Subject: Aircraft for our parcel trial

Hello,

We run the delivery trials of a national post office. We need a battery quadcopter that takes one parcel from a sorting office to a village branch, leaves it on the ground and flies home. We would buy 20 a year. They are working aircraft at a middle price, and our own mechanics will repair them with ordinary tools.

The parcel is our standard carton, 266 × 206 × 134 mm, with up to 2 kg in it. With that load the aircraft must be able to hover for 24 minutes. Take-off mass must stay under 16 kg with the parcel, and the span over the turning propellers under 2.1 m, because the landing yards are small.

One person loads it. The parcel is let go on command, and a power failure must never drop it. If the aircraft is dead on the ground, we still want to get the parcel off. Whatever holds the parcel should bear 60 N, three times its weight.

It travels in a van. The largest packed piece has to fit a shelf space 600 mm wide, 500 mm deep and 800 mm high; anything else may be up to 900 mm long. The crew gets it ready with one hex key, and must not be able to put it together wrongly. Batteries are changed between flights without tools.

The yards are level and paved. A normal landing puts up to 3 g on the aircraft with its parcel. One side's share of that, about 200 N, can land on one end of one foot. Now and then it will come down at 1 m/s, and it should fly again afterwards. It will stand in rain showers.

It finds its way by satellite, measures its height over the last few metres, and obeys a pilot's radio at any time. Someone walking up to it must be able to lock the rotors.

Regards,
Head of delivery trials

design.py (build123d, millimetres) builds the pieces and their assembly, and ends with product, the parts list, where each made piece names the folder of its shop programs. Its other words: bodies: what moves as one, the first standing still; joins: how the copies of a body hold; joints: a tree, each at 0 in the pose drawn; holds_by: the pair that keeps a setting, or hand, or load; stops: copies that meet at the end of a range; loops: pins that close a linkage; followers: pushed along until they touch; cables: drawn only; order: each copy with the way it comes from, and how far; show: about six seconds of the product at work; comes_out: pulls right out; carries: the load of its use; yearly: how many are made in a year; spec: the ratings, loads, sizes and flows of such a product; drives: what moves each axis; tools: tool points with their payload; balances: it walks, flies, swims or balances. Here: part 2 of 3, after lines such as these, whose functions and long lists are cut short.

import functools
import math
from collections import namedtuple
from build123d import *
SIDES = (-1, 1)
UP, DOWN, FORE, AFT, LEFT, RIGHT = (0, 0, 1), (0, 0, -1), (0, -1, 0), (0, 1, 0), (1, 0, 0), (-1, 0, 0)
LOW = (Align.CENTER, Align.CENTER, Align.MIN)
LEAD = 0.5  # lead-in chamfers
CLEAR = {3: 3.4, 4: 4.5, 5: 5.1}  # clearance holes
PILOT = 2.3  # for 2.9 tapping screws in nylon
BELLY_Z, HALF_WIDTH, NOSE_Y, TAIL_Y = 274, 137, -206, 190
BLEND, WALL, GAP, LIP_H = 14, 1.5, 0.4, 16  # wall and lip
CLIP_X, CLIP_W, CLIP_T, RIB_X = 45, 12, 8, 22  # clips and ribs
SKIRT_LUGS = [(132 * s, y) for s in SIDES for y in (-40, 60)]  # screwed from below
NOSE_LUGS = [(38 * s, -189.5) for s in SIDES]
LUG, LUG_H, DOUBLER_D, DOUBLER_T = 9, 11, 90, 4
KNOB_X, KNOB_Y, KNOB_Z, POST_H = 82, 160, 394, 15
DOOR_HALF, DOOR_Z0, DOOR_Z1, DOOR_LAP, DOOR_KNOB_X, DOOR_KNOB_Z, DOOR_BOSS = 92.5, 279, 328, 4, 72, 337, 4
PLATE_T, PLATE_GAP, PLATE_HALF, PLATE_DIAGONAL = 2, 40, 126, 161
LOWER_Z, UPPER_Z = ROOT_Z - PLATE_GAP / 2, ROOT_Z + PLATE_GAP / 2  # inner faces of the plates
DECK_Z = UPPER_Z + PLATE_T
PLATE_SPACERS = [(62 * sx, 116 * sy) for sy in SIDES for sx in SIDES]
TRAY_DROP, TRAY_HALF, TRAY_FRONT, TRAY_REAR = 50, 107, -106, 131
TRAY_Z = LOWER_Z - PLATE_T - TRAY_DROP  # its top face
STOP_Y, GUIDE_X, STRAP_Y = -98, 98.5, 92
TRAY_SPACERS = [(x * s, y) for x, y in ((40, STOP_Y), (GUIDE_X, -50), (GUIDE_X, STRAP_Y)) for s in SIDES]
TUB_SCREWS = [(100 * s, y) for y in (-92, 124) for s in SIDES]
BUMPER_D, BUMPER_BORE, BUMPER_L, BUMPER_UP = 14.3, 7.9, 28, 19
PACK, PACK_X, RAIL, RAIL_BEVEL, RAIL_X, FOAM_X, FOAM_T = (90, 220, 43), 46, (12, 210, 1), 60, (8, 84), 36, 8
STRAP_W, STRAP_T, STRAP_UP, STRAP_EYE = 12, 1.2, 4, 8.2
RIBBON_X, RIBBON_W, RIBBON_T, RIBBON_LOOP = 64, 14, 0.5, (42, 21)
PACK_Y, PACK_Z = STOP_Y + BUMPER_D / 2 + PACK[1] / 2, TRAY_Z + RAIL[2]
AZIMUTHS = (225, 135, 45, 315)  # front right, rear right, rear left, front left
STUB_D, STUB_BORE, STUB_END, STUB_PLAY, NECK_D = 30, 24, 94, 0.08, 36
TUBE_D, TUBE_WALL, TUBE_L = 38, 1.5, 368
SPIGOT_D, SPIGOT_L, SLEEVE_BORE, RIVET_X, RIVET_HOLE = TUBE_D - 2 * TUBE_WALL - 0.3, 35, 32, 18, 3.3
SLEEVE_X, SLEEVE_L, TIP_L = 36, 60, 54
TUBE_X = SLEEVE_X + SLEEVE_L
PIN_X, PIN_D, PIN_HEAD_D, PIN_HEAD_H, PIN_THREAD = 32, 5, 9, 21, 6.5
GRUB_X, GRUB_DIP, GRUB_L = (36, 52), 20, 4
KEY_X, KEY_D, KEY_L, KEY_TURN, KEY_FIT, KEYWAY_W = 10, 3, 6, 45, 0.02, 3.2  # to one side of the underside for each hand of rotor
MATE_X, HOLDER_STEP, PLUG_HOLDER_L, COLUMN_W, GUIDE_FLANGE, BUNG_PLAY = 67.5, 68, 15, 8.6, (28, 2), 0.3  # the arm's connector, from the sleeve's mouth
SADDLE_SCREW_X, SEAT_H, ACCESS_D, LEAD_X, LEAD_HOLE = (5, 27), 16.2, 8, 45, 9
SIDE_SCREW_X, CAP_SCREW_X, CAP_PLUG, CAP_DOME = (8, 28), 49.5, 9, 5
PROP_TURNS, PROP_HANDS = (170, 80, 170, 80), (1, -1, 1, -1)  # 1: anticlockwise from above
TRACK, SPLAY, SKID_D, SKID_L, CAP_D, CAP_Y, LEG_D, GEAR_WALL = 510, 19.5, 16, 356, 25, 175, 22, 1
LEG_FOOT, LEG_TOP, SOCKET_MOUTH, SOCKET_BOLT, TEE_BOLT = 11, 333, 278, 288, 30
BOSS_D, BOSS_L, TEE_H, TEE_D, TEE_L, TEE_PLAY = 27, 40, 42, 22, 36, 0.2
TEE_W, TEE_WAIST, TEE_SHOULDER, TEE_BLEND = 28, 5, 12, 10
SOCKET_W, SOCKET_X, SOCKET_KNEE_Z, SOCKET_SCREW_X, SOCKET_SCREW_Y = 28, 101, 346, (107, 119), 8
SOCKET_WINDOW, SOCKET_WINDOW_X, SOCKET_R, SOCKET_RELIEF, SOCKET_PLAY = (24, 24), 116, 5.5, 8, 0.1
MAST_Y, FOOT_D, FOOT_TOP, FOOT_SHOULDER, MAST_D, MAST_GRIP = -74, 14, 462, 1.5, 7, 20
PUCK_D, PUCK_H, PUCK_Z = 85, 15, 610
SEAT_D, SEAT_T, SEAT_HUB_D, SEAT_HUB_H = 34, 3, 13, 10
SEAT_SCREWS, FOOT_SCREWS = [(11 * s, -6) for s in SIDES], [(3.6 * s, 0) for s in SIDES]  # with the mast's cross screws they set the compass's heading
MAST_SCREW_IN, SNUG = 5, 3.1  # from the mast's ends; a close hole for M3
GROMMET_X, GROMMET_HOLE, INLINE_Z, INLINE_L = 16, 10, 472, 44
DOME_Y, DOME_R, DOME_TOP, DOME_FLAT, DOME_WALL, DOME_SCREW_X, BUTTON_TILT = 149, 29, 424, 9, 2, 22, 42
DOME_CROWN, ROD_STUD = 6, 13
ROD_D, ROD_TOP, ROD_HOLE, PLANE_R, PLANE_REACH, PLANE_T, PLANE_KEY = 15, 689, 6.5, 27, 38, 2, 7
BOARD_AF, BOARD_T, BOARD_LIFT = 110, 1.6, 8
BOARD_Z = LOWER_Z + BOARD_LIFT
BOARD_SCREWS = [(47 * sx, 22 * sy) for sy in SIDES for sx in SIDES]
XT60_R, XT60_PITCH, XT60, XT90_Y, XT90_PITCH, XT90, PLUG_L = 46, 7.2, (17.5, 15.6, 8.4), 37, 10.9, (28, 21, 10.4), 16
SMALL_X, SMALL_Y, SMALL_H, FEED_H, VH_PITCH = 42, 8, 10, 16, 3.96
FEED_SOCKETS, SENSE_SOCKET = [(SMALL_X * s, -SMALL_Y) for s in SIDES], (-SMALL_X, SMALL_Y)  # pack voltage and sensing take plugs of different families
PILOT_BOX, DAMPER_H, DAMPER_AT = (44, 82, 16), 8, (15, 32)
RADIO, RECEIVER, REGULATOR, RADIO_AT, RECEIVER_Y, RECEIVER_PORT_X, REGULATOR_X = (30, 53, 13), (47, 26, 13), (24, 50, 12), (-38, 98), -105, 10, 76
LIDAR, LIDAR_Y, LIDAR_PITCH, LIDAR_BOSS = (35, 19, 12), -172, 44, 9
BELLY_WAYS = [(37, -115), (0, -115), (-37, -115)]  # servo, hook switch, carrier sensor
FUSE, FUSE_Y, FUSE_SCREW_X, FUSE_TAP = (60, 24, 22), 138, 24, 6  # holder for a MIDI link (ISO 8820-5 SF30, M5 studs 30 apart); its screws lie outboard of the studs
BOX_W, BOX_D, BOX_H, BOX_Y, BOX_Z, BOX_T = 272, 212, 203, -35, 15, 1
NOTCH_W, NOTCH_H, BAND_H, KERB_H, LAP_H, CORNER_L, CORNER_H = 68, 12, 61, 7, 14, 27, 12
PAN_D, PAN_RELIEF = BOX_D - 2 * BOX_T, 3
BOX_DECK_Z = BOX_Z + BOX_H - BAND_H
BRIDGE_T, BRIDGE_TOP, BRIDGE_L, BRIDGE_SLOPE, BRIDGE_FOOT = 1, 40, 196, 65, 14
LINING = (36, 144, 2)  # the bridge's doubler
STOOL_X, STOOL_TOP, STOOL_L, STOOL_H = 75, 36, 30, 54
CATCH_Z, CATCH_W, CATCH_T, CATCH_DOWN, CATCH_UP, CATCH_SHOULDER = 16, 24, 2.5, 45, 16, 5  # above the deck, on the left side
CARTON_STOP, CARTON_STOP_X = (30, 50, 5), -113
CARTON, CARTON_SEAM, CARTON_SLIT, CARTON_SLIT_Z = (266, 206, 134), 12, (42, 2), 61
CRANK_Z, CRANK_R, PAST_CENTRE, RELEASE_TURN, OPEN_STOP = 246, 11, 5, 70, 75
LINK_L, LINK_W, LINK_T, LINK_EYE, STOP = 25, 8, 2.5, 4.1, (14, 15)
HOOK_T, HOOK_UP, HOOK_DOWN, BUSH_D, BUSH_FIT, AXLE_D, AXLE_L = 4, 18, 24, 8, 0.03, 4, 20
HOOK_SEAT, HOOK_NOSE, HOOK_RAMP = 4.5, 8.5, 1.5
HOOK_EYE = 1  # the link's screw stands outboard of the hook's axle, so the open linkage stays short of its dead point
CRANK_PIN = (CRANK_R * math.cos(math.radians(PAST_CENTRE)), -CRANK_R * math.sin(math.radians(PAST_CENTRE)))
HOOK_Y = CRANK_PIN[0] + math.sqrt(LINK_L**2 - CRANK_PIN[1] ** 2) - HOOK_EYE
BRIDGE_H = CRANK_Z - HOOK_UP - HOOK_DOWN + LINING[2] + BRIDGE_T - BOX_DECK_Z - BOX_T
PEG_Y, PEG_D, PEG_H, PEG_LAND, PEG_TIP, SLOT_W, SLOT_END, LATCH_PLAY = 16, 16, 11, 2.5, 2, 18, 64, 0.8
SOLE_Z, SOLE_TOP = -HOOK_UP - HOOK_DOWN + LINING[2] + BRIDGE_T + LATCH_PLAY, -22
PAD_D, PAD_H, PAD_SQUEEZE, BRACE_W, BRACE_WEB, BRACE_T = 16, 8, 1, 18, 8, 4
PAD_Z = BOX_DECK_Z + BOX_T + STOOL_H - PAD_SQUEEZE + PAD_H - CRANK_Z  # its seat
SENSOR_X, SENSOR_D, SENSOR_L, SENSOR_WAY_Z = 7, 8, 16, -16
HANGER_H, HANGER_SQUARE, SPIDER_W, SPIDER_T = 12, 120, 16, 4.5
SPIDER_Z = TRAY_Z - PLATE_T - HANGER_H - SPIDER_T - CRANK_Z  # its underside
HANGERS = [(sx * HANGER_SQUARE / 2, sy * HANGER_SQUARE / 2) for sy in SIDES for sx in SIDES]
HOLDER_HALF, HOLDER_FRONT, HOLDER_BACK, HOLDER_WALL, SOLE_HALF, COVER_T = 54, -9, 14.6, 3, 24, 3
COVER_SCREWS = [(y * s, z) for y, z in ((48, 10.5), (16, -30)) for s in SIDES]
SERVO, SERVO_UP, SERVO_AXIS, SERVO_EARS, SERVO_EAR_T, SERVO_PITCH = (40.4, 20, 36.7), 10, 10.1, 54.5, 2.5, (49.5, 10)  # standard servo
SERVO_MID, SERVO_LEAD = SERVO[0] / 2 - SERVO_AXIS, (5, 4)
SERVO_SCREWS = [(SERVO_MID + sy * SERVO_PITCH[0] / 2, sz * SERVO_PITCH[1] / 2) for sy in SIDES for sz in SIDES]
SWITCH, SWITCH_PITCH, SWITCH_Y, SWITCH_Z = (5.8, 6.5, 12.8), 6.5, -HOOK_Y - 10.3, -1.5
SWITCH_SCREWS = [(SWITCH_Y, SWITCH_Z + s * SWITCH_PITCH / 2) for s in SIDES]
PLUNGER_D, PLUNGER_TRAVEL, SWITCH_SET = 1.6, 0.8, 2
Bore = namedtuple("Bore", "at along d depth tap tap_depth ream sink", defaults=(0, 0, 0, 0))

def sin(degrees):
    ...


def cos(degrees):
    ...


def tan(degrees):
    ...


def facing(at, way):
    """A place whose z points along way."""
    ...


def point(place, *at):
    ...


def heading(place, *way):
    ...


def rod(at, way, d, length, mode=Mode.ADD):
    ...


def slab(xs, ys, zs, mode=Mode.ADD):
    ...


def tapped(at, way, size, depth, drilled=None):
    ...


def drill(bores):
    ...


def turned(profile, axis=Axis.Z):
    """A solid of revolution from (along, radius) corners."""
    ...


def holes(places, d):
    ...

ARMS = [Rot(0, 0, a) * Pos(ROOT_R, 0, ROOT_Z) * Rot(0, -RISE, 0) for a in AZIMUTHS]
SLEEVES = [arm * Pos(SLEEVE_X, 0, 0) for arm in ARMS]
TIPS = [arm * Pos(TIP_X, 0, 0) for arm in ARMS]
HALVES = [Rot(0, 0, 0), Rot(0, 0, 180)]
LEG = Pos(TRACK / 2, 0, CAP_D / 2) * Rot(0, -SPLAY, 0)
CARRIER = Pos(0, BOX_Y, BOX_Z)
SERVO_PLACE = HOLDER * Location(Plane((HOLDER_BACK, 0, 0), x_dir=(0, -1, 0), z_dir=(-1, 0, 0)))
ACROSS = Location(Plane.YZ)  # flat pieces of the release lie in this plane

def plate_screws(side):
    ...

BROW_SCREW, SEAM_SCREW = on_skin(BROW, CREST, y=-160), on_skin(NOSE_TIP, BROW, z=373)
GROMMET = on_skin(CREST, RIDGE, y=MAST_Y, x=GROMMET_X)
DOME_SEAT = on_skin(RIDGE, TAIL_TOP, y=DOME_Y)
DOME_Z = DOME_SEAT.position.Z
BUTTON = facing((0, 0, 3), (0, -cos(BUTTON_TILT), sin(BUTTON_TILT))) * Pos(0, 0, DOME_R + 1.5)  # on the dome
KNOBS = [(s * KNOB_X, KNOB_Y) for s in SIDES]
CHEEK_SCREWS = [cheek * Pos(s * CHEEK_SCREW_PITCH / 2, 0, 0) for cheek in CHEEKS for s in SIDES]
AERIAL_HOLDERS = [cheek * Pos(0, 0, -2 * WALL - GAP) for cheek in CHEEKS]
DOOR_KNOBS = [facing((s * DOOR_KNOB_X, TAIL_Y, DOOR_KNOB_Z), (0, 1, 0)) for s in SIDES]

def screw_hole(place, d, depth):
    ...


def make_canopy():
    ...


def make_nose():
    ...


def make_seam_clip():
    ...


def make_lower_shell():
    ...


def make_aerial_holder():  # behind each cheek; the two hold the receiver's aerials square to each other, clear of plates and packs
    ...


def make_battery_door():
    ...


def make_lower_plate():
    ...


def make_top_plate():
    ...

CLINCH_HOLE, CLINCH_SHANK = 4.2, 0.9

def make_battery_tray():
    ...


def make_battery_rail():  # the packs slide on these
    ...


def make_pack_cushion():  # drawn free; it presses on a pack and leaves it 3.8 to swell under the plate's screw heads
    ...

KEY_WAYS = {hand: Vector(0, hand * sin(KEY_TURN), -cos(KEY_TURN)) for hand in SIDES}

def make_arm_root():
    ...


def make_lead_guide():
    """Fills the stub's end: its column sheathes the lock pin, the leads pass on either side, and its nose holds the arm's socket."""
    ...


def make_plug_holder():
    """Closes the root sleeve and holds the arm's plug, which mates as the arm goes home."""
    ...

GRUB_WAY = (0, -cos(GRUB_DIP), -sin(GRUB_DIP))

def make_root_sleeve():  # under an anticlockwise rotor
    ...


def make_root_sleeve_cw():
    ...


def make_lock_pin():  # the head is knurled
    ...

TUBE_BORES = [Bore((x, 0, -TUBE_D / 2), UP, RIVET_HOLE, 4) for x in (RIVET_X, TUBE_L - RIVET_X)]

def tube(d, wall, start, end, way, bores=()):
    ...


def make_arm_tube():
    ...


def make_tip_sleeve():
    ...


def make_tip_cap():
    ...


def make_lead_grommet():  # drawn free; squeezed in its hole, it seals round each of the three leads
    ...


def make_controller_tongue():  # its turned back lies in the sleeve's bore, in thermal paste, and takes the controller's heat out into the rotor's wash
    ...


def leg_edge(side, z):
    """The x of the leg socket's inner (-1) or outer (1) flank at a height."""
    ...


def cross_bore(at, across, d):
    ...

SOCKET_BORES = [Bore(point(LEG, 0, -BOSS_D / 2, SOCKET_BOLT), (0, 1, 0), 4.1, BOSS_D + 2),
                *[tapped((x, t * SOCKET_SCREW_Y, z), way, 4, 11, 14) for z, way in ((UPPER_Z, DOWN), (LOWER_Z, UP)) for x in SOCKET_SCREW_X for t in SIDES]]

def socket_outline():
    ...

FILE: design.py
def make_leg_socket():
    with BuildPart() as socket:
        extrude(Plane.XZ * socket_outline(), amount=SOCKET_W / 2, both=True)
        rod((leg_edge(-1, LOWER_Z), -SOCKET_W / 2, LOWER_Z), (0, 1, 0), SOCKET_RELIEF, SOCKET_W, Mode.SUBTRACT)  # clears the plate's edge
        with BuildSketch(Plane(LEG * Pos(0, 0, SOCKET_MOUTH))):
            Rectangle(SOCKET_W + 2, SOCKET_W + 2)
            Circle(BOSS_D / 2, mode=Mode.SUBTRACT)
        extrude(amount=BOSS_L, mode=Mode.SUBTRACT)
        rod(point(LEG, 0, 0, SOCKET_MOUTH), heading(LEG, *UP), LEG_D + SOCKET_PLAY, LEG_TOP - SOCKET_MOUTH, Mode.SUBTRACT)
        with Locations(LEG * Pos(0, 0, SOCKET_MOUTH)):
            Cone((LEG_D + SOCKET_PLAY) / 2 + LEAD, (LEG_D + SOCKET_PLAY) / 2, LEAD, align=LOW, mode=Mode.SUBTRACT)
        drill(SOCKET_BORES)
    return socket.part


LEG_BORES = [cross_bore(at, LEG_D, CLEAR[4]) for at in (TEE_BOLT, SOCKET_BOLT)]
SKID_BORES = [Bore((SKID_D / 2, 0, 0), (-1, 0, 0), CLEAR[3], SKID_D + 2)]


def make_leg():
    return tube(LEG_D, GEAR_WALL, LEG_FOOT, LEG_TOP, UP, LEG_BORES)


def make_skid():
    return tube(SKID_D, GEAR_WALL, -SKID_L / 2, SKID_L / 2, (0, 1, 0), SKID_BORES)


TEE_BORES = [cross_bore(TEE_BOLT, BOSS_D, CLEAR[4]), Bore((TEE_D / 2, 0, 0), (-1, 0, 0), CLEAR[3], TEE_D + 2)]


def tee_outline(top):
    barrel, half = TEE_D / 2, TEE_W / 2
    with BuildSketch() as outline:
        with BuildLine():
            Polyline((barrel, 0), (barrel, TEE_WAIST), (half, TEE_SHOULDER - 1), (half, top), (-half, top), (-half, TEE_SHOULDER - 1), (-barrel, TEE_WAIST), (-barrel, 0))
            ThreePointArc((-barrel, 0), (0, -barrel), (barrel, 0))
        make_face()
        fillet(outline.vertices().filter_by_position(Axis.Y, TEE_WAIST - 1, TEE_WAIST + 1), TEE_BLEND)
    return outline.sketch


def make_tee():
    leg, skid = LEG_D + TEE_PLAY, SKID_D + TEE_PLAY
    with BuildPart() as tee:
        extrude(Plane.XZ * tee_outline(TEE_SHOULDER), amount=TEE_W / 2, both=True)
        rod((0, -TEE_L / 2, 0), AFT, TEE_D, TEE_L)
        rod((0, 0, TEE_SHOULDER), UP, BOSS_D, TEE_H - TEE_SHOULDER)
        rod((0, 0, LEG_FOOT), UP, leg, TEE_H, Mode.SUBTRACT)
        rod((0, -TEE_L / 2, 0), AFT, skid, TEE_L, Mode.SUBTRACT)
        for at, way, d in (((0, 0, TEE_H), DOWN, leg), ((0, -TEE_L / 2, 0), AFT, skid), ((0, TEE_L / 2, 0), FORE, skid)):
            with Locations(facing(at, way)):
                Cone(d / 2 + LEAD, d / 2, LEAD, align=LOW, mode=Mode.SUBTRACT)
        drill(TEE_BORES)
    return tee.part


def make_skid_cap():
    with BuildPart() as cap:
        Cylinder(CAP_D / 2, 22)
        fillet(cap.edges().group_by(Axis.Z)[-1], 9)
        fillet(cap.edges().group_by(Axis.Z)[0], 3.5)
        rod((0, 0, SKID_L / 2 - CAP_Y), DOWN, 0.975 * SKID_D, 20, Mode.SUBTRACT)
    return cap.part


# ---------------------------------------------------------------- antennas

FOOT_L = FOOT_TOP - DECK_Z
MAST_Z0, MAST_Z1 = FOOT_TOP - MAST_GRIP, PUCK_Z - SEAT_T
MAST_BORE, MAST_L = MAST_D + 0.1, MAST_Z1 - MAST_Z0
MAST_BORES = [tapped((0, MAST_D / 2, z), FORE, 3, MAST_D + 1) for z in (MAST_SCREW_IN, MAST_L - MAST_SCREW_IN)]
FOOT_BORES = [Bore((0, FOOT_D / 2, FOOT_L - MAST_GRIP + MAST_SCREW_IN), FORE, SNUG, 6), *[tapped((x, y, 0), UP, 3, 7.5) for x, y in FOOT_SCREWS]]
SEAT_BORES = [Bore((0, SEAT_HUB_D / 2, -SEAT_T - MAST_SCREW_IN), FORE, SNUG, 6), *[Bore((x, y, 0), DOWN, SNUG, SEAT_T + 2) for x, y in SEAT_SCREWS]]


def make_mast_foot():
    outer, bore = FOOT_D / 2, MAST_BORE / 2
    with BuildPart() as foot:
        add(turned([(0, 0), (0, outer - LEAD), (LEAD, outer), (FOOT_L - FOOT_SHOULDER, outer), (FOOT_L, outer - FOOT_SHOULDER), (FOOT_L, bore + LEAD), (FOOT_L - LEAD, bore), (FOOT_L - MAST_GRIP, bore), (FOOT_L - MAST_GRIP, 0)]))
        drill(FOOT_BORES)
    return foot.part


def make_mast():
    with BuildPart() as mast:
        Cylinder(MAST_D / 2, MAST_L, align=LOW)
        drill(MAST_BORES)
    return mast.part


def make_antenna_seat():
    disc, hub, bore, low = SEAT_D / 2, SEAT_HUB_D / 2, MAST_BORE / 2, -SEAT_T - SEAT_HUB_H
    with BuildPart() as seat:
        add(turned([(0, 0), (0, disc), (LEAD - SEAT_T, disc), (-SEAT_T, disc - LEAD), (-SEAT_T, hub), (low + LEAD, hub), (low, hub - LEAD), (low, bore + LEAD), (low + LEAD, bore), (-SEAT_T, bore), (-SEAT_T, 0)]))
        drill(SEAT_BORES)
    return seat.part


def make_satellite_receiver():
    with BuildPart() as puck:
        Cylinder(PUCK_D / 2, PUCK_H, align=LOW)
        fillet(puck.edges().group_by(Axis.Z)[-1], 8)
        chamfer(puck.edges().group_by(Axis.Z)[0], 4)
        for x, y in SEAT_SCREWS:
            rod((x, y, 0), UP, 3, 6, Mode.SUBTRACT)
    return puck.part


def make_inline_plug():
    with BuildPart() as plug:
        add(turned([(0, 0), (0, 2.6), (9, 4.5), (INLINE_L - 9, 4.5), (INLINE_L, 2.6), (INLINE_L, 0)]))
    return plug.part


def dome_form(inset):
    with BuildPart() as form:
        with BuildSketch(Plane.XZ):
            with BuildLine():
                top = DOME_TOP - DOME_Z - inset
                Polyline((DOME_FLAT, top), (0, top), (0, -10), (DOME_R - inset, -10), (DOME_R - inset, 3))
                TangentArc((DOME_R - inset, 3), (DOME_FLAT, top), tangent=UP[1:])
            make_face()
        revolve(axis=Axis.Z)
    return form.part


def make_antenna_dome():
    seat = Pos(0, -DOME_Y, -DOME_Z) * DOME_SEAT
    with BuildPart() as room:
        add(dome_form(DOME_WALL))
        split(bisect_by=Plane.XY.offset(DOME_TOP - DOME_Z - DOME_CROWN), keep=Keep.BOTTOM)
        for s in SIDES:  # screw bosses
            slab((s * (DOME_SCREW_X - 4), s * DOME_R), (-5, 4), (-10, 30), Mode.SUBTRACT)
    with BuildPart() as dome:
        add(dome_form(0))
        add(room.part, mode=Mode.SUBTRACT)
        split(bisect_by=Plane(seat))
        rod(BUTTON.position, heading(BUTTON, *DOWN), 13, 4)
        screw_hole(BUTTON, 7.2, 6)
        rod((0, 0, 20), UP, ROD_HOLE, 20, Mode.SUBTRACT)
        rod((0, PLANE_KEY, DOME_TOP - DOME_Z), UP, 2.4, PLANE_T - 0.4)  # clocks the ground plane
        for s in SIDES:
            rod(point(seat, s * DOME_SCREW_X, 0, -1), heading(seat, *UP), PILOT, 11, Mode.SUBTRACT)
    return dome.part


def make_ground_plane():
    with BuildPart() as plane:
        with BuildSketch() as face:
            SlotCenterPoint((0, PLANE_REACH / 2), (0, 0), 22)
            with Locations((0, PLANE_REACH)):
                Circle(PLANE_R)
            fillet([v for v in face.vertices() if 5 < v.Y < PLANE_REACH - 5], 8)
            holes([(0, 0)], ROD_HOLE)
            holes([(0, PLANE_KEY)], 2.6)
        extrude(amount=PLANE_T)
    return plane.part


def make_rod_antenna():
    with BuildPart() as antenna:
        Cylinder(ROD_D / 2, ROD_TOP - DOME_TOP - PLANE_T, align=LOW)
        fillet(antenna.edges().group_by(Axis.Z)[-1], 4)
        rod((0, 0, 0), DOWN, 6, ROD_STUD)
    return antenna.part


def make_safety_button():
    with BuildPart() as button:
        rod((0, 0, -4), DOWN, 10, 12)  # body
        rod((0, 0, -4), UP, 7, 7)
        rod((0, 0, 3), UP, 5, 3)
    return button.part


# ---------------------------------------------------------------- electronics

XT60_PINS = [point(Rot(0, 0, a), XT60_R, s * XT60_PITCH / 2, 0)[:2] for a in AZIMUTHS for s in SIDES]
XT90_PINS = [(s * XT90_PITCH / 2, XT90_Y) for s in SIDES]  # minus, plus; so are the pairs above
FEED_PINS = [(x - 0.55, y + s * VH_PITCH / 2) for x, y in FEED_SOCKETS for s in SIDES]  # plus, minus
XT90_WAY = Rot(0, 0, 90) * Rot(180, 0, 0)  # mouth aft, plus on the left


def make_power_board():
    with BuildPart() as board:
        with BuildSketch():
            RegularPolygon(BOARD_AF / 2, 8, major_radius=False, rotation=22.5)
            holes(BOARD_SCREWS, 3.2)
            holes(XT60_PINS, 2.7)
            holes(XT90_PINS, 3.8)
            holes(FEED_PINS, 1.7)
        extrude(amount=BOARD_T)
    return board.part


def keyed(width, height, start, length, mode=Mode.ADD):
    """The one-way outline of an XT connector, along x. The bevelled side, -y, is the minus pole."""
    with BuildSketch(Plane.YZ.offset(start), mode=Mode.PRIVATE) as outline:
        Rectangle(width, height)
        chamfer(outline.vertices().group_by(Axis.X)[0], height / 4)
    extrude(outline.sketch, amount=length, mode=mode)


def power_socket(size):
    """Its mouth is at x = 0 and looks toward +x."""
    with BuildPart() as socket:
        slab((-size[0], 0), (-size[1] / 2, size[1] / 2), (-size[2] / 2, size[2] / 2))
        keyed(size[1] - 2, size[2] - 2, -8, 8, Mode.SUBTRACT)
    return socket.part


def power_plug(size, grip=0.04):
    with BuildPart() as plug:
        keyed(size[1] - 2 + grip, size[2] - 2 + grip, -7.5, 7.5)
        keyed(size[1], size[2], 0, PLUG_L)
        for s in SIDES:  # finger grips
            slab((4, PLUG_L - 4), (-size[1] / 4, size[1] / 4), (s * (size[2] / 2 - 0.6), s * size[2]), Mode.SUBTRACT)
    return plug.part


def make_small_connector():
    with BuildPart() as connector:
        Box(5.8, 9.9, 7, align=LOW)
        Box(4.2, 8.2, SMALL_H, align=LOW)
    return connector.part


def make_feed_connector():
    with BuildPart() as connector:
        Box(8.5, 7.9, 9.4, align=LOW)
        Box(7, 7.5, FEED_H, align=LOW)
    return connector.part


def make_battery():
    with BuildPart() as pack:
        Box(*PACK, align=LOW)
        fillet(pack.edges().filter_by(Axis.Y), 3)
        with Locations(Pos(0, PACK[1] / 2, PACK[2] / 2) * XT90_WAY):
            add(power_plug(XT90, 0), mode=Mode.SUBTRACT)
    return pack.part


def make_pack_ribbon():
    """Runs right round a pack, over the hangers' sunk screws, and ends in a finger loop behind the door."""
    with BuildPart() as ribbon:
        with BuildSketch(Plane.YZ):
            with Locations(((PACK[1] + RIBBON_LOOP[0]) / 2, PACK[2] - RIBBON_LOOP[1] / 2)):
                RectangleRounded(*RIBBON_LOOP, 8)
                RectangleRounded(*(v - 2 * RIBBON_T for v in RIBBON_LOOP), 8 - RIBBON_T, mode=Mode.SUBTRACT)
            with Locations((0, PACK[2] / 2)):
                Rectangle(PACK[1] + 2 * RIBBON_T, PACK[2] + 2 * RIBBON_T)
                Rectangle(*PACK[1:], mode=Mode.SUBTRACT)
        extrude(amount=RIBBON_W / 2, both=True)
    return ribbon.part


def make_battery_strap():
    """From the two rear spacers round the packs' ends; it is closed through the door."""
    anchor, corner = (GUIDE_X + STRAP_EYE / 2, STRAP_Y), (PACK_X + PACK[0] / 2, PACK_Y + PACK[1] / 2 + RIBBON_T)
    with BuildPart() as strap:
        with BuildSketch() as band:
            Polygon(anchor, corner, (-corner[0], corner[1]), (-anchor[0], anchor[1]), align=None)
            inside = band.sketch_local
            offset(amount=STRAP_T)
            add(inside, mode=Mode.SUBTRACT)
            split(bisect_by=Plane.XZ.offset(-STRAP_Y - 0.5), keep=Keep.BOTTOM)
            with Locations(*TRAY_SPACERS[-2:]):
                Circle(STRAP_EYE / 2 + STRAP_T + 0.2)
            holes(TRAY_SPACERS[-2:], STRAP_EYE)
        extrude(amount=STRAP_W)
    return strap.part


def make_main_fuse():  # in the series link, screwed under the top plate's tab, above the packs' way
    with BuildPart() as fuse:
        Box(*FUSE)
        fillet(fuse.edges().filter_by(Axis.X), 3)
        for s in SIDES:
            rod((s * FUSE_SCREW_X, 0, FUSE[2] / 2), DOWN, 3, FUSE_TAP, Mode.SUBTRACT)
    return fuse.part


def make_cable_tie():  # inside a grommet, it takes the pull on the lead
    with BuildPart() as tie:
        rod((0, 0, 1.1), UP, 5, 2.5)
        slab((1.5, 5.1), (-0.5, 4.5), (0, 4.7))
        Cylinder(1.5, 4.7, align=LOW, mode=Mode.SUBTRACT)
    return tie.part


def cased_unit(size, ports=()):
    """A cased board with keyed sockets (x, y, width along x, width along y) in its walls."""
    with BuildPart() as unit:
        Box(*size, align=LOW)
        fillet(unit.edges().filter_by(Axis.Z), 3)
        chamfer(unit.edges().group_by(Axis.Z)[-1], 1)
        for x, y, w, d in ports:
            with Locations((x, y, size[2] / 2)):
                Box(w, d, 5)
    return unit.part


PILOT_SIDE_Y, PILOT_END_X = (-30, -12, 4, 16, 30), (-14, -5, 5, 14)


def make_flight_controller():
    return cased_unit(PILOT_BOX, [(s * PILOT_BOX[0] / 2, y, 4, 8) for s in SIDES for y in PILOT_SIDE_Y] + [(x, s * PILOT_BOX[1] / 2, 7, 4) for s in SIDES for x in PILOT_END_X])


def end_ports(size):
    return [(0, s * size[1] / 2, 9, 4) for s in SIDES]


def make_radio_receiver():  # an aerial socket at each end
    return cased_unit(RECEIVER, [(s * RECEIVER[0] / 2, 0, 4, 4) for s in SIDES] + [(RECEIVER_PORT_X, RECEIVER[1] / 2, 9, 4)])


def make_regulator():
    return cased_unit(REGULATOR, [(-REGULATOR[0] / 2, y, 4, 8) for y in (-SMALL_Y, SMALL_Y, -20, 20)])


def make_damper():
    with BuildPart() as damper:
        add(turned([(0, 0), (0, 6), (1.5, 6), (DAMPER_H / 2, 4.5), (DAMPER_H - 1.5, 6), (DAMPER_H, 6), (DAMPER_H, 0)]))
    return damper.part


def make_range_finder():
    with BuildPart() as lidar:
        Box(*LIDAR, align=LOW)
        fillet(lidar.edges().filter_by(Axis.Z), 6)
        with BuildSketch(Plane.XY.offset(LIDAR_BOSS - 0.5)):
            SlotCenterToCenter(LIDAR_PITCH, 7)
            holes([(s * LIDAR_PITCH / 2, 0) for s in SIDES], 3.2)
        extrude(amount=2)
        for s in SIDES:
            rod((s * 8, 0, 0), UP, 11, 1.5, Mode.SUBTRACT)
    return lidar.part


# ---------------------------------------------------------------- release

def make_holder_frame():
    back = HOLDER_BACK + HOLDER_WALL
    with BuildPart() as frame:
        with BuildSketch(Plane.XY.offset(SPIDER_Z)):
            with Locations(((HOLDER_FRONT + back) / 2, 0)):
                Rectangle(back - HOLDER_FRONT, 2 * HOLDER_HALF)
            for x, y in HANGERS:
                SlotCenterPoint((x / 2, y * 0.8), (x, y), SPIDER_W)
            holes(HANGERS, CLEAR[3])
        extrude(amount=SPIDER_T)
        with BuildSketch(Plane.XY.offset(SPIDER_Z + SPIDER_T)):  # ribs
            for x, y in HANGERS:
                SlotCenterPoint((x * 0.4, y * 0.76), (x * 0.8, y * 0.92), 4)
        extrude(amount=6)
        with BuildSketch(Plane.YZ.offset(HOLDER_BACK)):
            add(holder_outline(SPIDER_Z))
        extrude(amount=HOLDER_WALL)
        slab((HOLDER_FRONT, HOLDER_BACK), (-SOLE_HALF, SOLE_HALF), (SOLE_Z, SOLE_TOP))
        with BuildSketch(Plane.XZ):  # the sway brace: a web, its flange, and a seat for each pad
            Polygon((-STOOL_X, SOLE_TOP), (-STOOL_X, PAD_Z), (BRACE_W / 2 - STOOL_X, PAD_Z), (-back, SOLE_Z), (back, SOLE_Z), (STOOL_X - BRACE_W / 2, PAD_Z), (STOOL_X, PAD_Z), (STOOL_X, SOLE_TOP), align=None)
        extrude(amount=BRACE_WEB / 2, both=True)
        with BuildSketch(Plane.XY.offset(SOLE_TOP)):
            SlotCenterToCenter(2 * STOOL_X, BRACE_W)
        extrude(amount=-BRACE_T)
        for s in SIDES:
            rod((s * STOOL_X, 0, PAD_Z), UP, BRACE_W - 1, 2)
        for s in SIDES:
            slab((HOLDER_FRONT, HOLDER_BACK), (s * (HOLDER_HALF - 2), s * HOLDER_HALF), (-HOOK_UP, SPIDER_Z))
            slab((HOLDER_FRONT, HOLDER_BACK), (s * (HOLDER_HALF - 10), s * HOLDER_HALF), (6.5, SPIDER_Z))
            rod((HOOK_T / 2 + GAP, s * HOOK_Y, -HOOK_UP), (1, 0, 0), 12, HOLDER_BACK - HOOK_T / 2)
            with Locations(Pos(0, s * PEG_Y, SOLE_Z)):
                add(turned([(1, 0), (1, PEG_D / 2 - 1), (0, PEG_D / 2), (-PEG_LAND, PEG_D / 2), (-PEG_H, PEG_TIP / 2), (-PEG_H, 0)]))  # the cones find the bridge from 7 aside
        slab((SWITCH[0] / 2, HOLDER_BACK), (SWITCH_Y - 5, SWITCH_Y + 5), (SWITCH_Z - 7, SWITCH_Z + 7))
        slab((back, back + 5), (SERVO_MID - 29, SERVO_MID + 29), (-SERVO[1] / 2 - 3, SPIDER_Z))
        slab((HOLDER_BACK, back + 5), (-SERVO_AXIS - 0.25, SERVO[0] - SERVO_AXIS + 0.25), (-SERVO[1] / 2 - 0.25, SERVO[1] / 2 + 0.25), Mode.SUBTRACT)
        slab((HOLDER_BACK, back + 5), (-SERVO_AXIS - SERVO_LEAD[0], 0), (-SERVO_LEAD[1] / 2, SERVO_LEAD[1] / 2), Mode.SUBTRACT)  # the servo's lead passes here
        drill([Bore((HOLDER_BACK, y, z), (1, 0, 0), PILOT, 9) for y, z in SERVO_SCREWS])
        drill([Bore((SENSOR_X, 0, SOLE_Z), UP, SENSOR_D + 0.2, SENSOR_L + 1), Bore((HOLDER_BACK, 0, SENSOR_WAY_Z), LEFT, 5, HOLDER_WALL)])
        drill([Bore((HOLDER_FRONT, y, z), (1, 0, 0), PILOT, 9) for y, z in COVER_SCREWS])
        with BuildSketch(Plane.YZ):  # slots in which the switch is set
            with Locations(*SWITCH_SCREWS):
                SlotCenterToCenter(SWITCH_SET, 2.3)
        extrude(amount=back, mode=Mode.SUBTRACT)
        drill([Bore((0, -HOLDER_HALF, SWITCH_Z), (0, 1, 0), 6, 2), *AXLE_BORES])
    return frame.part


AXLE_BORES = [Bore((HOOK_T / 2 + GAP, s * HOOK_Y, -HOOK_UP), (1, 0, 0), AXLE_D - 0.2, 8.1, ream=AXLE_D + 0.03) for s in SIDES]  # the axles lie captive between frame and cover
COVER_BORES = [Bore((-HOOK_T / 2 - GAP, s * HOOK_Y, -HOOK_UP), (-1, 0, 0), AXLE_D, 7.6, ream=AXLE_D + 0.2) for s in SIDES]


def holder_outline(top):
    with BuildSketch() as outline:
        Polygon((-HOLDER_HALF, top), (-HOLDER_HALF, -HOOK_UP - 4), (-SOLE_HALF, SOLE_Z), (SOLE_HALF, SOLE_Z), (HOLDER_HALF, -HOOK_UP - 4), (HOLDER_HALF, top), align=None)
    return outline.sketch


def make_holder_cover():
    reach = -HOOK_T / 2 - GAP - HOLDER_FRONT
    with BuildPart() as cover:
        with BuildSketch(Plane.YZ.offset(HOLDER_FRONT)):
            add(holder_outline(SPIDER_Z - GAP))
            holes(COVER_SCREWS, 3.2)
            holes([(0, 0)], 6)  # with the power off, a key in the horn's screw, turned clockwise, opens the hooks
            with Locations((0, SOLE_Z)):  # it straddles the sway brace
                Rectangle(BRACE_W + 2 * GAP, 2 * (SOLE_TOP - SOLE_Z + GAP), mode=Mode.SUBTRACT)
        extrude(amount=-COVER_T)
        for s in SIDES:
            rod((HOLDER_FRONT, s * HOOK_Y, -HOOK_UP), (1, 0, 0), 12, reach)
        drill(COVER_BORES)
        with BuildSketch(Plane.YZ.offset(HOLDER_FRONT)):  # the stop: shut past dead centre, the rear link lies on its top; the front link meets its flank beyond open; it bears the servo's stall
            with Locations((LINK_W / 2 - CRANK_R * cos(OPEN_STOP - PAST_CENTRE), CRANK_PIN[1] - LINK_W / 2 - 0.03)):
                RectangleRounded(*STOP, 2, align=(Align.MIN, Align.MAX))
        extrude(amount=reach - 0.2)
    return cover.part


HOOK_BORES = [Bore((0, 0, HOOK_T / 2), DOWN, BUSH_D - 0.2, HOOK_T + 4, ream=BUSH_D), tapped((HOOK_EYE, HOOK_UP, HOOK_T / 2), DOWN, 3, HOOK_T + 1)]
LINK_BORES = [Bore((x, 0, LINK_T), DOWN, LINK_EYE - 0.2, LINK_T + 3, ream=LINK_EYE) for x in (0, LINK_L)]


def make_hook():  # the ramp on its nose draws the carrier up the last 3 mm, against the pads
    with BuildPart() as hook:
        with BuildSketch(Plane.XY.offset(-HOOK_T / 2)) as face:
            with BuildLine():
                Polyline((-5, HOOK_UP), (-7.5, 0), (-7.5, -4), (1, -13), (1, -HOOK_DOWN), (-HOOK_SEAT, -HOOK_DOWN), (-HOOK_NOSE, -HOOK_DOWN - HOOK_RAMP),
                         (-HOOK_NOSE, -HOOK_DOWN - 3.5), (0, -HOOK_DOWN - 7), (7.5, -HOOK_DOWN - 5), (7.5, 3), (4.5, 11), (5, HOOK_UP))
                ThreePointArc((5, HOOK_UP), (0, HOOK_UP + 5), (-5, HOOK_UP))
            make_face()
            fillet(face.vertices().filter_by_position(Axis.Y, -HOOK_DOWN - 8, -1), 1)
        extrude(amount=HOOK_T)
        drill(HOOK_BORES)
    return hook.part


def make_link():
    with BuildPart() as link:
        with BuildSketch():
            SlotCenterPoint((LINK_L / 2, 0), (0, 0), LINK_W)
        extrude(amount=LINK_T)
        drill(LINK_BORES)
    return link.part


def make_servo_case():
    with BuildPart() as case:
        slab((SERVO_AXIS - SERVO[0], SERVO_AXIS), (-SERVO[1] / 2, SERVO[1] / 2), (SERVO_UP - SERVO[2], SERVO_UP))
        fillet(case.edges().filter_by(Axis.Z), 1)
        with BuildSketch():
            with Locations((-SERVO_MID, 0)):
                RectangleRounded(SERVO_EARS, SERVO[1], 1.6)
            holes([(-y, z) for y, z in SERVO_SCREWS], 4.4)
        extrude(amount=SERVO_EAR_T)
        rod((0, 0, SERVO_UP), UP, 13, 1.6)
        rod((0, 0, SERVO_UP - 0.4), UP, 6.1, 2, Mode.SUBTRACT)
    return case.part


def servo_spline(grow):
    """25 teeth on 5.9 mm."""
    with BuildSketch() as teeth:
        Polygon(*[((r := (2.95, 2.65)[k % 2] + grow) * cos(7.2 * k), r * sin(7.2 * k)) for k in range(50)], align=None)
    return teeth.sketch


def make_servo_output():
    with BuildPart() as output:
        rod((0, 0, SERVO_UP - 0.3), UP, 6, 2.1)
        extrude(Plane.XY.offset(SERVO_UP + 1.8) * servo_spline(0), amount=3.6)
        rod((0, 0, SERVO_UP + 5.4), DOWN, 3, 4.8, Mode.SUBTRACT)
    return output.part


def make_servo_horn():
    low = HOLDER_BACK - HOOK_T / 2
    with BuildPart() as horn:
        with BuildSketch(Plane.XY.offset(low)):
            SlotCenterToCenter(2 * CRANK_R, 8)
            Circle(5.5)
            holes([(-CRANK_R, 0), (CRANK_R, 0)], 3)
            holes([(0, 0)], 3.2)
        extrude(amount=HOOK_T)
        extrude(Plane.XY.offset(low) * servo_spline(0.01), amount=SERVO_UP + 5.4 - low, mode=Mode.SUBTRACT)
    return horn.part


def make_hook_switch():
    with BuildPart() as switch:
        slab((-SWITCH[0] / 2, SWITCH[0] / 2), (-1.5, SWITCH[1] - 1.5), (-SWITCH[2] / 2, SWITCH[2] / 2))
        rod((0, SWITCH[1] - 1.5, -SWITCH_Z), (0, -1, 0), PLUNGER_D + 0.1, 3, Mode.SUBTRACT)
        for z in (-5, 0, 5):
            slab((-0.6, 0.6), (-5, -1.5), (z - 0.25, z + 0.25))
        drill([Bore((-SWITCH[0] / 2, 0, s * SWITCH_PITCH / 2), (1, 0, 0), 2.1, SWITCH[0]) for s in SIDES])
    return switch.part


def make_carrier_sensor():  # senses the bridge once it is up on the pegs
    return turned([(0, 0), (0, SENSOR_D / 2 - LEAD), (LEAD, SENSOR_D / 2), (SENSOR_L, SENSOR_D / 2), (SENSOR_L, 0)])


def make_sway_pad():  # drawn free
    return turned([(0, 0), (0, PAD_D / 2), (1 - PAD_H, PAD_D / 2 - 1), (-PAD_H, PAD_D / 2 - 2), (-PAD_H, 0)])


def make_switch_plunger():  # pressed in by the shut hook
    with BuildPart() as plunger:
        rod((0, 5.28, -SWITCH_Z), (0, -1, 0), PLUNGER_D, 2.8)
    return plunger.part


# ---------------------------------------------------------------- carrier

def channel(width, height):
    """Section of a bent U, standing on its floor."""
    with BuildSketch() as section:
        RectangleRounded(width, 4 * height, 2 * BOX_T, align=(Align.CENTER, Align.MIN))
        with Locations((0, BOX_T)):
            RectangleRounded(width - 2 * BOX_T, 4 * height, BOX_T, align=(Align.CENTER, Align.MIN), mode=Mode.SUBTRACT)
        Rectangle(width, height, align=(Align.CENTER, Align.MIN), mode=Mode.INTERSECT)
    return section.sketch


def pan(side_height):
    with BuildPart() as piece:
        extrude(Plane.XZ * channel(BOX_W, side_height), amount=PAN_D / 2 - PAN_RELIEF, both=True)
        extrude(Plane.YZ * channel(PAN_D, LAP_H), amount=BOX_W / 2 - PAN_RELIEF, both=True)
    return piece.part


def make_carrier_floor():
    with BuildPart() as floor:
        add(pan(KERB_H))
        slab((BOX_W / 2 - PAN_RELIEF, BOX_W), (-BOX_D, BOX_D), (0, KERB_H), Mode.SUBTRACT)  # no kerb on the left, where the carton slides in
    return floor.part


BAND_FROM = 4

CATCH_BORE = Bore((BOX_W / 2, 0, CATCH_Z), RIGHT, CLINCH_HOLE, BOX_T + 2)


def make_carrier_deck():
    with BuildPart() as deck:
        add(pan(BAND_H))
        for s in SIDES:  # the side bands close up to the walls
            slab((s * (BOX_W / 2 - BOX_T), s * BOX_W / 2), (-PAN_D / 2, PAN_D / 2), (BAND_FROM, BAND_H))
        slab((-BOX_W, BOX_W), (-NOTCH_W / 2, NOTCH_W / 2), (BAND_H - NOTCH_H, BAND_H), Mode.SUBTRACT)
        drill([CATCH_BORE])
    return deck.part


def make_carton_catch():  # hangs over the left window; turned up, it lets the carton out
    with BuildPart() as catch:
        with BuildSketch():
            with Locations((0, (CATCH_UP - CATCH_DOWN) / 2)):
                SlotOverall(CATCH_UP + CATCH_DOWN, CATCH_W, rotation=90)
            holes([(0, 0)], 4.3)
        extrude(amount=CATCH_T)
    return catch.part


def make_carton_stop():  # under the deck: it leaves the carton 2 to rise behind a kerb of 6
    long, wide, high = CARTON_STOP
    with BuildPart() as stop:
        with BuildSketch(Plane.XZ):
            Polygon((-long / 2, 0), (-long / 2, -high), (0, -high), (long / 2, -1), (long / 2, 0), align=None)
        extrude(amount=wide / 2, both=True)
    return stop.part


def make_carrier_wall():
    with BuildPart() as wall:
        with BuildSketch():
            RectangleRounded(BOX_W, BOX_H, 1, align=(Align.CENTER, Align.MIN))
            with Locations((0, BOX_H)):
                RectangleRounded(NOTCH_W, 2 * NOTCH_H, 1, mode=Mode.SUBTRACT)
        extrude(amount=BOX_T)
    return wall.part


def hat_run(high):
    return (high - BRIDGE_T) / tan(BRIDGE_SLOPE)


def hat(wide, high, long):
    heel = wide / 2 + hat_run(high)
    half = [(wide / 2, high - BRIDGE_T / 2), (heel, BRIDGE_T / 2), (heel + BRIDGE_FOOT, BRIDGE_T / 2)]
    with BuildPart() as piece:
        with BuildSketch(Plane.XZ):
            with BuildLine():
                FilletPolyline(*[(-x, z) for x, z in half[::-1]], *half, radius=1.5 * BRIDGE_T)
            trace(line_width=BRIDGE_T)
        extrude(amount=long / 2, both=True)
    return piece.part


def latch_holes(peg_play):
    with BuildSketch() as openings:
        with Locations(*[(0, s * PEG_Y) for s in SIDES]):
            Circle((PEG_D + peg_play) / 2)
        with Locations(*[(0, s * (HOOK_Y - 0.4 + SLOT_END) / 2) for s in SIDES]):
            RectangleRounded(SLOT_W, SLOT_END - HOOK_Y + 0.4, 3)
    return openings.sketch


def make_carrier_bridge():
    with BuildPart() as bridge:
        add(hat(BRIDGE_TOP, BRIDGE_H, BRIDGE_L))
        extrude(Plane.XY.offset(BRIDGE_H) * latch_holes(LATCH_PLAY), amount=-BRIDGE_T, mode=Mode.SUBTRACT)
    return bridge.part


def make_bridge_doubler():  # the hooks bear on it
    with BuildPart() as doubler:
        with BuildSketch():
            RectangleRounded(*LINING[:2], 4)
        extrude(amount=LINING[2])
        extrude(latch_holes(LATCH_PLAY), amount=LINING[2], mode=Mode.SUBTRACT)
    return doubler.part


def make_pad_stool():  # a sway pad presses on each
    return hat(STOOL_TOP, STOOL_H, STOOL_L)


def make_corner_pad():
    with BuildPart() as pad:
        with BuildSketch() as face:
            Polygon((0, 0), (CORNER_L, 0), (CORNER_L, 3), (3, CORNER_L), (0, CORNER_L), align=None)
            chamfer(face.vertices().sort_by_distance((0, 0, 0))[0], 1)
        extrude(amount=-CORNER_H)
        slab((2, CORNER_L), (2, CORNER_L), (-CORNER_H, -3), Mode.SUBTRACT)
    return pad.part


def make_carton():
    with BuildPart() as carton:
        Box(*CARTON, align=LOW)
        chamfer(carton.edges(), 1)
        with Locations((0, 0, 1.5)):
            Box(*(v - 3 for v in CARTON), align=LOW, mode=Mode.SUBTRACT)
        with BuildSketch(*[Plane.YZ.offset(s * CARTON[0] / 2) for s in SIDES]):  # the seam round each end flap, and its tuck slit
            with Locations((0, CARTON[2] / 2)):
                Rectangle(*(v - 2 * CARTON_SEAM for v in CARTON[1:]))
                Rectangle(*(v - 2 * CARTON_SEAM - 3 for v in CARTON[1:]), mode=Mode.SUBTRACT)
            with Locations((0, CARTON_SLIT_Z)):
                SlotOverall(*CARTON_SLIT)
        extrude(amount=0.7, both=True, mode=Mode.SUBTRACT)
    return carton.part


# ---------------------------------------------------------------- standard parts

KEY = {2: 1, 3: 2, 4: 2.5}


def hex_socket(z, across, depth):
    with BuildSketch(Plane.XY.offset(z), mode=Mode.PRIVATE) as key:
        RegularPolygon(across / 2, 6, major_radius=False)
    extrude(key.sketch, amount=-depth, mode=Mode.SUBTRACT)


def shank(d, length):
    return [(-length, 0), (-length, 0.38 * d), (0.12 * d - length, d / 2), (0, d / 2)]


def domed_head(d, length, head, high, tip=None):
    with BuildPart() as screw:
        with BuildSketch(Plane.XZ):
            with BuildLine():
                Polyline((0.2 * head, high), (0, high), *[(r, z) for z, r in tip or shank(d, length)], (head / 2, 0), (head / 2, 0.15 * high))
                SagittaArc((head / 2, 0.15 * high), (0.2 * head, high), -0.12 * high)
            make_face()
        revolve(axis=Axis.Z)
    return screw.part


def button_screw(d, length):  # ISO 7380
    with BuildPart() as screw:
        add(domed_head(d, length, 1.9 * d, 0.55 * d))
        hex_socket(0.55 * d, KEY[d], 0.35 * d)
    return screw.part


def cap_screw(d, length):  # ISO 4762
    head = 1.5 * d + 1
    with BuildPart() as screw:
        add(turned([*shank(d, length), (0, head / 2), (0.9 * d, head / 2), (d, head / 2 - 0.1 * d), (d, 0)]))
        hex_socket(d, KEY[d] + 0.5, 0.55 * d)
    return screw.part


def sunk_screw(d, length):  # ISO 10642
    with BuildPart() as screw:
        add(turned([*shank(d, length)[:-1], (-0.62 * d, d / 2), (0, 1.12 * d), (0, 0)]))
        hex_socket(0, KEY[d], 0.4 * d)
    return screw.part


def tapping_screw(d, length):
    with BuildPart() as screw:
        add(domed_head(d, length, 1.9 * d, 0.83 * d, [(-length, 0), (-length, 0.1 * d), (0.8 * d - length, d / 2), (0, d / 2)]))
        with Locations((0, 0, 0.83 * d)), PolarLocations(0, 2, angular_range=180):
            Box(d, 0.2 * d, 0.8 * d, mode=Mode.SUBTRACT)
    return screw.part


def set_screw(d, length):  # ISO 4026
    with BuildPart() as screw:
        add(turned([*shank(d, length), (0, 0)]))
        hex_socket(0, d / 2, 0.4 * length)
    return screw.part


def nut(d, across, high, collar=0):
    with BuildPart() as piece:
        with BuildSketch():
            RegularPolygon(across / 2, 6, major_radius=False)
        extrude(amount=high)
        if collar:
            Cylinder(0.47 * across, high + collar, align=LOW)
        Cylinder(d / 2, high + collar, align=LOW, mode=Mode.SUBTRACT)
    return piece.part


def standoff(d, across, length):
    with BuildPart() as piece:
        add(nut(d, across, length))
        if length > 20:
            rod((0, 0, 10), UP, d, length - 20)
    return piece.part


def make_thumb_screw():  # DIN 653
    with BuildPart() as screw:
        add(turned([*shank(4, 12), (0, 8), (3.5, 8), (3.5, 0)]))
        with Locations((0, 0, 1.75)), PolarLocations(8, 20):
            Box(0.8, 0.8, 4, mode=Mode.SUBTRACT)
    return screw.part


def make_blind_rivet():  # as set
    grip = (TUBE_D - SLEEVE_BORE) / 2
    return turned([(1.3, 0), (1.3, 1), (0.45, 3.35), (0, 3.35), (0, 1.6), (-grip, 1.6), (-grip - 0.8, 2.3), (-grip - 3.2, 1.7), (-grip - 4.4, 1), (-grip - 4.4, 0)])


def make_clinch_nut():
    return turned([(-CLINCH_SHANK, 1.5), (-CLINCH_SHANK, CLINCH_HOLE / 2), (0, CLINCH_HOLE / 2), (0, 3.15), (1.5, 3.15), (1.5, 1.5)])


def shoulder_screw(shoulder):
    with BuildPart() as screw:
        add(turned([*shank(3, HOOK_T), (0, 2), (shoulder, 2), (shoulder, 3.5), (shoulder + 3, 3.5), (shoulder + 3, 0)]))
        hex_socket(shoulder + 3, 2, 1.5)
    return screw.part


def dowel(d, length):  # ISO 2338
    return turned([(0, 0), (0, 0.4 * d), (0.1 * d, d / 2), (length - 0.1 * d, d / 2), (length, 0.4 * d), (length, 0)])


def washer(thickness):  # for M4
    return tube(9, (9 - 4.3) / 2, 0, thickness, UP)


def grommet(hole, bore, lip, panel, flange, barb=None):
    neck, outer, back, inner = hole / 2, hole / 2 + lip, hole / 2 + (barb or lip), bore / 2
    return turned([(flange, inner), (flange, outer), (0, outer), (0, neck), (-panel, neck), (-panel, back), (-panel - flange, back), (-panel - flange, inner)])


# ---------------------------------------------------------------- assembly

BOARD_TOP = BOARD_Z + BOARD_T
ARM_PLUGS = [Rot(0, 0, a) * Pos(XT60_R + XT60[0] - 2.1, 0, BOARD_TOP + XT60[2] / 2) for a in AZIMUTHS]
MAIN_PLUG = Pos(0, XT90_Y + XT90[0] - 3.4, BOARD_TOP + XT90[2] / 2) * XT90_WAY
PACK_PLUGS = [Pos(s * PACK_X, PACK_Y + PACK[1] / 2, PACK_Z + PACK[2] / 2) * XT90_WAY for s in SIDES]
ROOT_PLUGS = [sleeve * Pos(MATE_X, 0, 0) for sleeve in SLEEVES]
REGULATORS = [half * Pos(REGULATOR_X, 0, DECK_Z) for half in HALVES]  # 6 V, 5 V
DOME = Pos(0, DOME_Y, DOME_Z)
CRANK = SERVO_PLACE * Rot(0, 0, PAST_CENTRE)
LINK_TILT = math.degrees(math.asin(-CRANK_PIN[1] / LINK_L))
CRANK_PINS = [(s * CRANK_PIN[0], s * CRANK_PIN[1]) for s in (1, -1)]  # rear, front
HOOK_PINS = [(s * (HOOK_Y + HOOK_EYE), 0) for s in (1, -1)]
HOOK_AXLES = [(s * HOOK_Y, -HOOK_UP) for s in (1, -1)]
CORNERS = [CARRIER * Pos(sx * (BOX_W / 2 - BOX_T), sy * PAN_D / 2, BOX_H) * Rot(0, 0, turn) for sx, sy, turn in ((-1, -1, 0), (1, -1, 90), (1, 1, 180), (-1, 1, 270))]
INLINE = facing((GROMMET_X - 1, MAST_Y, INLINE_Z), (-0.17, 0, 1))
GROMMETS = [facing((x, y, BELLY_Z), DOWN) for x, y in BELLY_WAYS]
FUSE_AT = (0, FUSE_Y, UPPER_Z - FUSE[2] / 2)
CATCH = Pos(BOX_W / 2, BOX_Y, BOX_DECK_Z + CATCH_Z) * ACROSS
NYLON_T, WAVE_T = 0.8, 0.5  # washers of the catch

if __name__ == "__main__":
    m4x8, m3x8, m3x6, m3x5, tapping = button_screw(4, 8), button_screw(3, 8), button_screw(3, 6), button_screw(3, 5), tapping_screw(2.9, 9.5)

    def copies(piece, places):
        return [place * piece for place in places]

    def upright(places, z):
        return [Pos(x, y, z) for x, y in places]

    def inverted(places, z):
        return [facing((x, y, z), DOWN) for x, y in places]

    def each(outer, inner):
        return [a * b for a in outer for b in inner]

    assembly = Compound(children=[
        Pos(0, 0, LOWER_Z - PLATE_T) * make_lower_plate(),  # Lower plate-1
        Pos(0, 0, UPPER_Z) * make_top_plate(),  # Top plate-1
        *copies(make_arm_root(), ARMS),  # Arm root
        *copies(dowel(KEY_D, KEY_L), [sleeve * facing(Vector(KEY_X, 0, 0) + KEY_WAYS[hand] * STUB_BORE / 2, KEY_WAYS[hand]) for sleeve, hand in zip(SLEEVES, PROP_HANDS)]),  # Root key
        *copies(make_lead_guide(), SLEEVES),  # Lead guide
        *copies(power_socket(XT60), ROOT_PLUGS),  # Root socket
        *copies(make_leg_socket(), HALVES),  # Leg socket
        *copies(standoff(4, 7, PLATE_GAP), upright(PLATE_SPACERS, LOWER_Z)),  # Plate spacer
        *copies(m4x8, inverted(plate_screws(-1), LOWER_Z - PLATE_T)),  # Lower screw
        *copies(m4x8, upright(plate_screws(1), DECK_Z)),  # Top screw
        Pos(0, 0, TRAY_Z - PLATE_T) * make_battery_tray(),  # Battery tray-1
        *copies(standoff(4, 7, TRAY_DROP), upright(TRAY_SPACERS, TRAY_Z)),  # Tray spacer
        *copies(m4x8, upright(TRAY_SPACERS, LOWER_Z) + inverted(TRAY_SPACERS, TRAY_Z - PLATE_T)),  # Tray screw
        *copies(make_clinch_nut(), upright(TUB_SCREWS, TRAY_Z)),  # Tray nut
        *copies(make_battery_rail(), [Pos(s * x, PACK_Y, TRAY_Z) for x in RAIL_X for s in SIDES]),  # Battery rail
        *copies(make_pack_cushion(), [Pos(s * FOAM_X, PACK_Y, LOWER_Z - PLATE_T) * Rot(0, 180, 0) for s in SIDES]),  # Pack cushion
        *copies(tube(BUMPER_D, (BUMPER_D - BUMPER_BORE) / 2, 0, BUMPER_L, UP), upright(TRAY_SPACERS, TRAY_Z + BUMPER_UP)),  # Bumper
        *copies(make_battery(), [Pos(s * PACK_X, PACK_Y, PACK_Z) for s in SIDES]),  # Battery
        *copies(make_pack_ribbon(), [Pos(s * RIBBON_X, PACK_Y, PACK_Z) for s in SIDES]),  # Pack ribbon
        Pos(0, 0, TRAY_Z + STRAP_UP) * make_battery_strap(),  # Battery strap-1
        Pos(*FUSE_AT) * make_main_fuse(),  # Main fuse-1
        *copies(m3x6, upright([(s * FUSE_SCREW_X, FUSE_Y) for s in SIDES], DECK_Z)),  # Fuse screw
        Pos(0, 0, BOARD_Z) * make_power_board(),  # Power board-1
        *copies(standoff(3, 5.5, BOARD_LIFT), upright(BOARD_SCREWS, LOWER_Z)),  # Board spacer
        *copies(m3x5, inverted(BOARD_SCREWS, LOWER_Z - PLATE_T) + upright(BOARD_SCREWS, BOARD_TOP)),  # Board screw
        *copies(power_socket(XT60), ARM_PLUGS),  # Arm socket
        *copies(power_plug(XT60), ARM_PLUGS),  # Arm plug
        MAIN_PLUG * power_socket(XT90),  # Main socket-1
        MAIN_PLUG * power_plug(XT90),  # Main plug-1
        *copies(power_plug(XT90), PACK_PLUGS),  # Battery plug
        *copies(make_feed_connector(), upright(FEED_SOCKETS, BOARD_TOP)),  # Feed connector
        Pos(*SENSE_SOCKET, BOARD_TOP) * make_small_connector(),  # Small connector-1
        *copies(make_damper(), [Pos(sx * DAMPER_AT[0], sy * DAMPER_AT[1], DECK_Z) for sx in SIDES for sy in SIDES]),  # Damper
        Pos(0, 0, DECK_Z + DAMPER_H) * make_flight_controller(),  # Flight controller-1
        Pos(*RADIO_AT, DECK_Z) * cased_unit(RADIO, end_ports(RADIO)),  # Telemetry radio-1
        Pos(0, RECEIVER_Y, DECK_Z) * make_radio_receiver(),  # Radio receiver-1
        REGULATORS[0] * make_regulator(),  # Servo regulator-1
        REGULATORS[1] * make_regulator(),  # Avionics regulator-1
        *copies(standoff(4, 7, POST_H), upright(KNOBS, DECK_Z)),  # Canopy post
        *copies(m4x8, inverted(KNOBS, UPPER_Z)),  # Post screw
        *copies(m3x8, inverted([(x, MAST_Y + y) for x, y in FOOT_SCREWS], UPPER_Z)),  # Foot screw
        make_lower_shell(),  # Lower shell-1
        *copies(m3x8, inverted(TUB_SCREWS, BELLY_Z)),  # Belly screw
        *copies(make_aerial_holder(), AERIAL_HOLDERS),  # Aerial holder
        *copies(tapping, CHEEK_SCREWS),  # Cheek screw
        Pos(0, LIDAR_Y, BELLY_Z + WALL + 0.5) * make_range_finder(),  # Range finder-1
        *copies(tapping, [Pos(s * LIDAR_PITCH / 2, LIDAR_Y, BELLY_Z + WALL + LIDAR_BOSS + 2) for s in SIDES]),  # Finder screw
        make_canopy(),  # Canopy-1
        make_nose(),  # Nose-1
        *copies(make_seam_clip(), [Pos(s * CLIP_X, 0, 0) for s in SIDES]),  # Seam clip
        *copies(tapping, [Pos(s * CLIP_X, 0, 0) * place for place in (BROW_SCREW, SEAM_SCREW) for s in SIDES]),  # Seam screw
        *copies(tube(4, 0.5, -4, 0, UP), inverted(SKIRT_LUGS + NOSE_LUGS, BELLY_Z + WALL)),  # Lug insert
        *copies(m3x6, inverted(SKIRT_LUGS + NOSE_LUGS, BELLY_Z)),  # Lug screw
        Pos(0, TAIL_Y, 0) * make_battery_door(),  # Battery door-1
        *copies(tube(5, 0.5, -8, 0, UP), DOOR_KNOBS),  # Door insert
        *copies(make_thumb_screw(), upright(KNOBS, KNOB_Z) + [place * Pos(0, 0, DOOR_BOSS) for place in DOOR_KNOBS]),  # Thumb screw
        *copies(grommet(GROMMET_HOLE, 7, 2, WALL, 2, 1.5), GROMMETS),  # Grommet
        GROMMET * grommet(GROMMET_HOLE, 3, 2, WALL, 2, 1),  # Roof grommet-1
        *copies(make_cable_tie(), each([GROMMET, *GROMMETS], [facing((0, 0, -WALL - 2), DOWN)])),  # Cable tie
        Pos(0, MAST_Y, DECK_Z) * make_mast_foot(),  # Mast foot-1
        Pos(0, MAST_Y, MAST_Z0) * make_mast(),  # Mast-1
        Pos(0, MAST_Y, PUCK_Z) * make_antenna_seat(),  # Antenna seat-1
        *copies(m3x8, [Pos(0, MAST_Y, z) * facing(bore.at, AFT) for z, bore in ((DECK_Z, FOOT_BORES[0]), (PUCK_Z, SEAT_BORES[0]))]),  # Mast screw
        Pos(0, MAST_Y, PUCK_Z) * make_satellite_receiver(),  # Satellite receiver-1
        *copies(m3x8, inverted([(x, MAST_Y + y) for x, y in SEAT_SCREWS], PUCK_Z - SEAT_T)),  # Receiver screw
        INLINE * make_inline_plug(),  # Inline plug-1
        DOME * make_antenna_dome(),  # Antenna dome-1
        *copies(tapping_screw(2.9, 13), [DOME_SEAT * facing((s * DOME_SCREW_X, 0, -DOUBLER_T), DOWN) for s in SIDES]),  # Dome screw
        Pos(0, DOME_Y, DOME_TOP) * make_ground_plane(),  # Ground plane-1
        Pos(0, DOME_Y, DOME_TOP + PLANE_T) * make_rod_antenna(),  # Rod antenna-1
        facing((0, DOME_Y, DOME_TOP - DOME_CROWN), DOWN) * nut(6, 10, 3),  # Antenna nut-1
        DOME * BUTTON * make_safety_button(),  # Safety button-1
        DOME * BUTTON * nut(7, 9, 2),  # Button nut-1
        *copies(make_root_sleeve(), SLEEVES[0::2]),  # Root sleeve
        *copies(make_root_sleeve_cw(), SLEEVES[1::2]),  # Root sleeve CW
        *copies(make_plug_holder(), SLEEVES),  # Plug holder
        *copies(power_plug(XT60), ROOT_PLUGS),  # Root plug
        *copies(make_lock_pin(), each(SLEEVES, [Pos(PIN_X, 0, TUBE_D / 2)])),  # Lock pin
        *copies(set_screw(4, GRUB_L), each(SLEEVES, [facing(Vector(x, 0, 0) + Vector(GRUB_WAY) * ((STUB_D - STUB_PLAY) / 2 + GRUB_L), GRUB_WAY) for x in GRUB_X])),  # Sleeve screw
        *copies(make_arm_tube(), each(ARMS, [Pos(TUBE_X, 0, 0)])),  # Arm tube
        *copies(make_blind_rivet(), each(ARMS, [Pos(TUBE_X, 0, 0) * facing(TUBE_BORES[0].at, DOWN)])),  # Tube rivet
        *copies(m3x8, each(ARMS, [Pos(TUBE_X, 0, 0) * facing(TUBE_BORES[1].at, DOWN)])),  # Tube screw
        *copies(make_tip_sleeve(), TIPS),  # Tip sleeve
        *copies(make_tip_cap(), each(TIPS, [Pos(TIP_L, 0, 0)])),  # Tip cap
        *copies(make_lead_grommet(), each(TIPS, [Pos(LEAD_X, 0, TUBE_D / 2)])),  # Lead grommet
        *copies(tapping, each(TIPS, [facing((CAP_SCREW_X, TUBE_D / 2, 0), (0, 1, 0))])),  # Cap screw
        *copies(make_controller_tongue(), TIPS),  # Controller tongue
        *copies(m3x8, each(TIPS, [facing((x, s * TUBE_D / 2, 0), (0, s, 0)) for s in SIDES for x in SIDE_SCREW_X])),  # Tongue screw
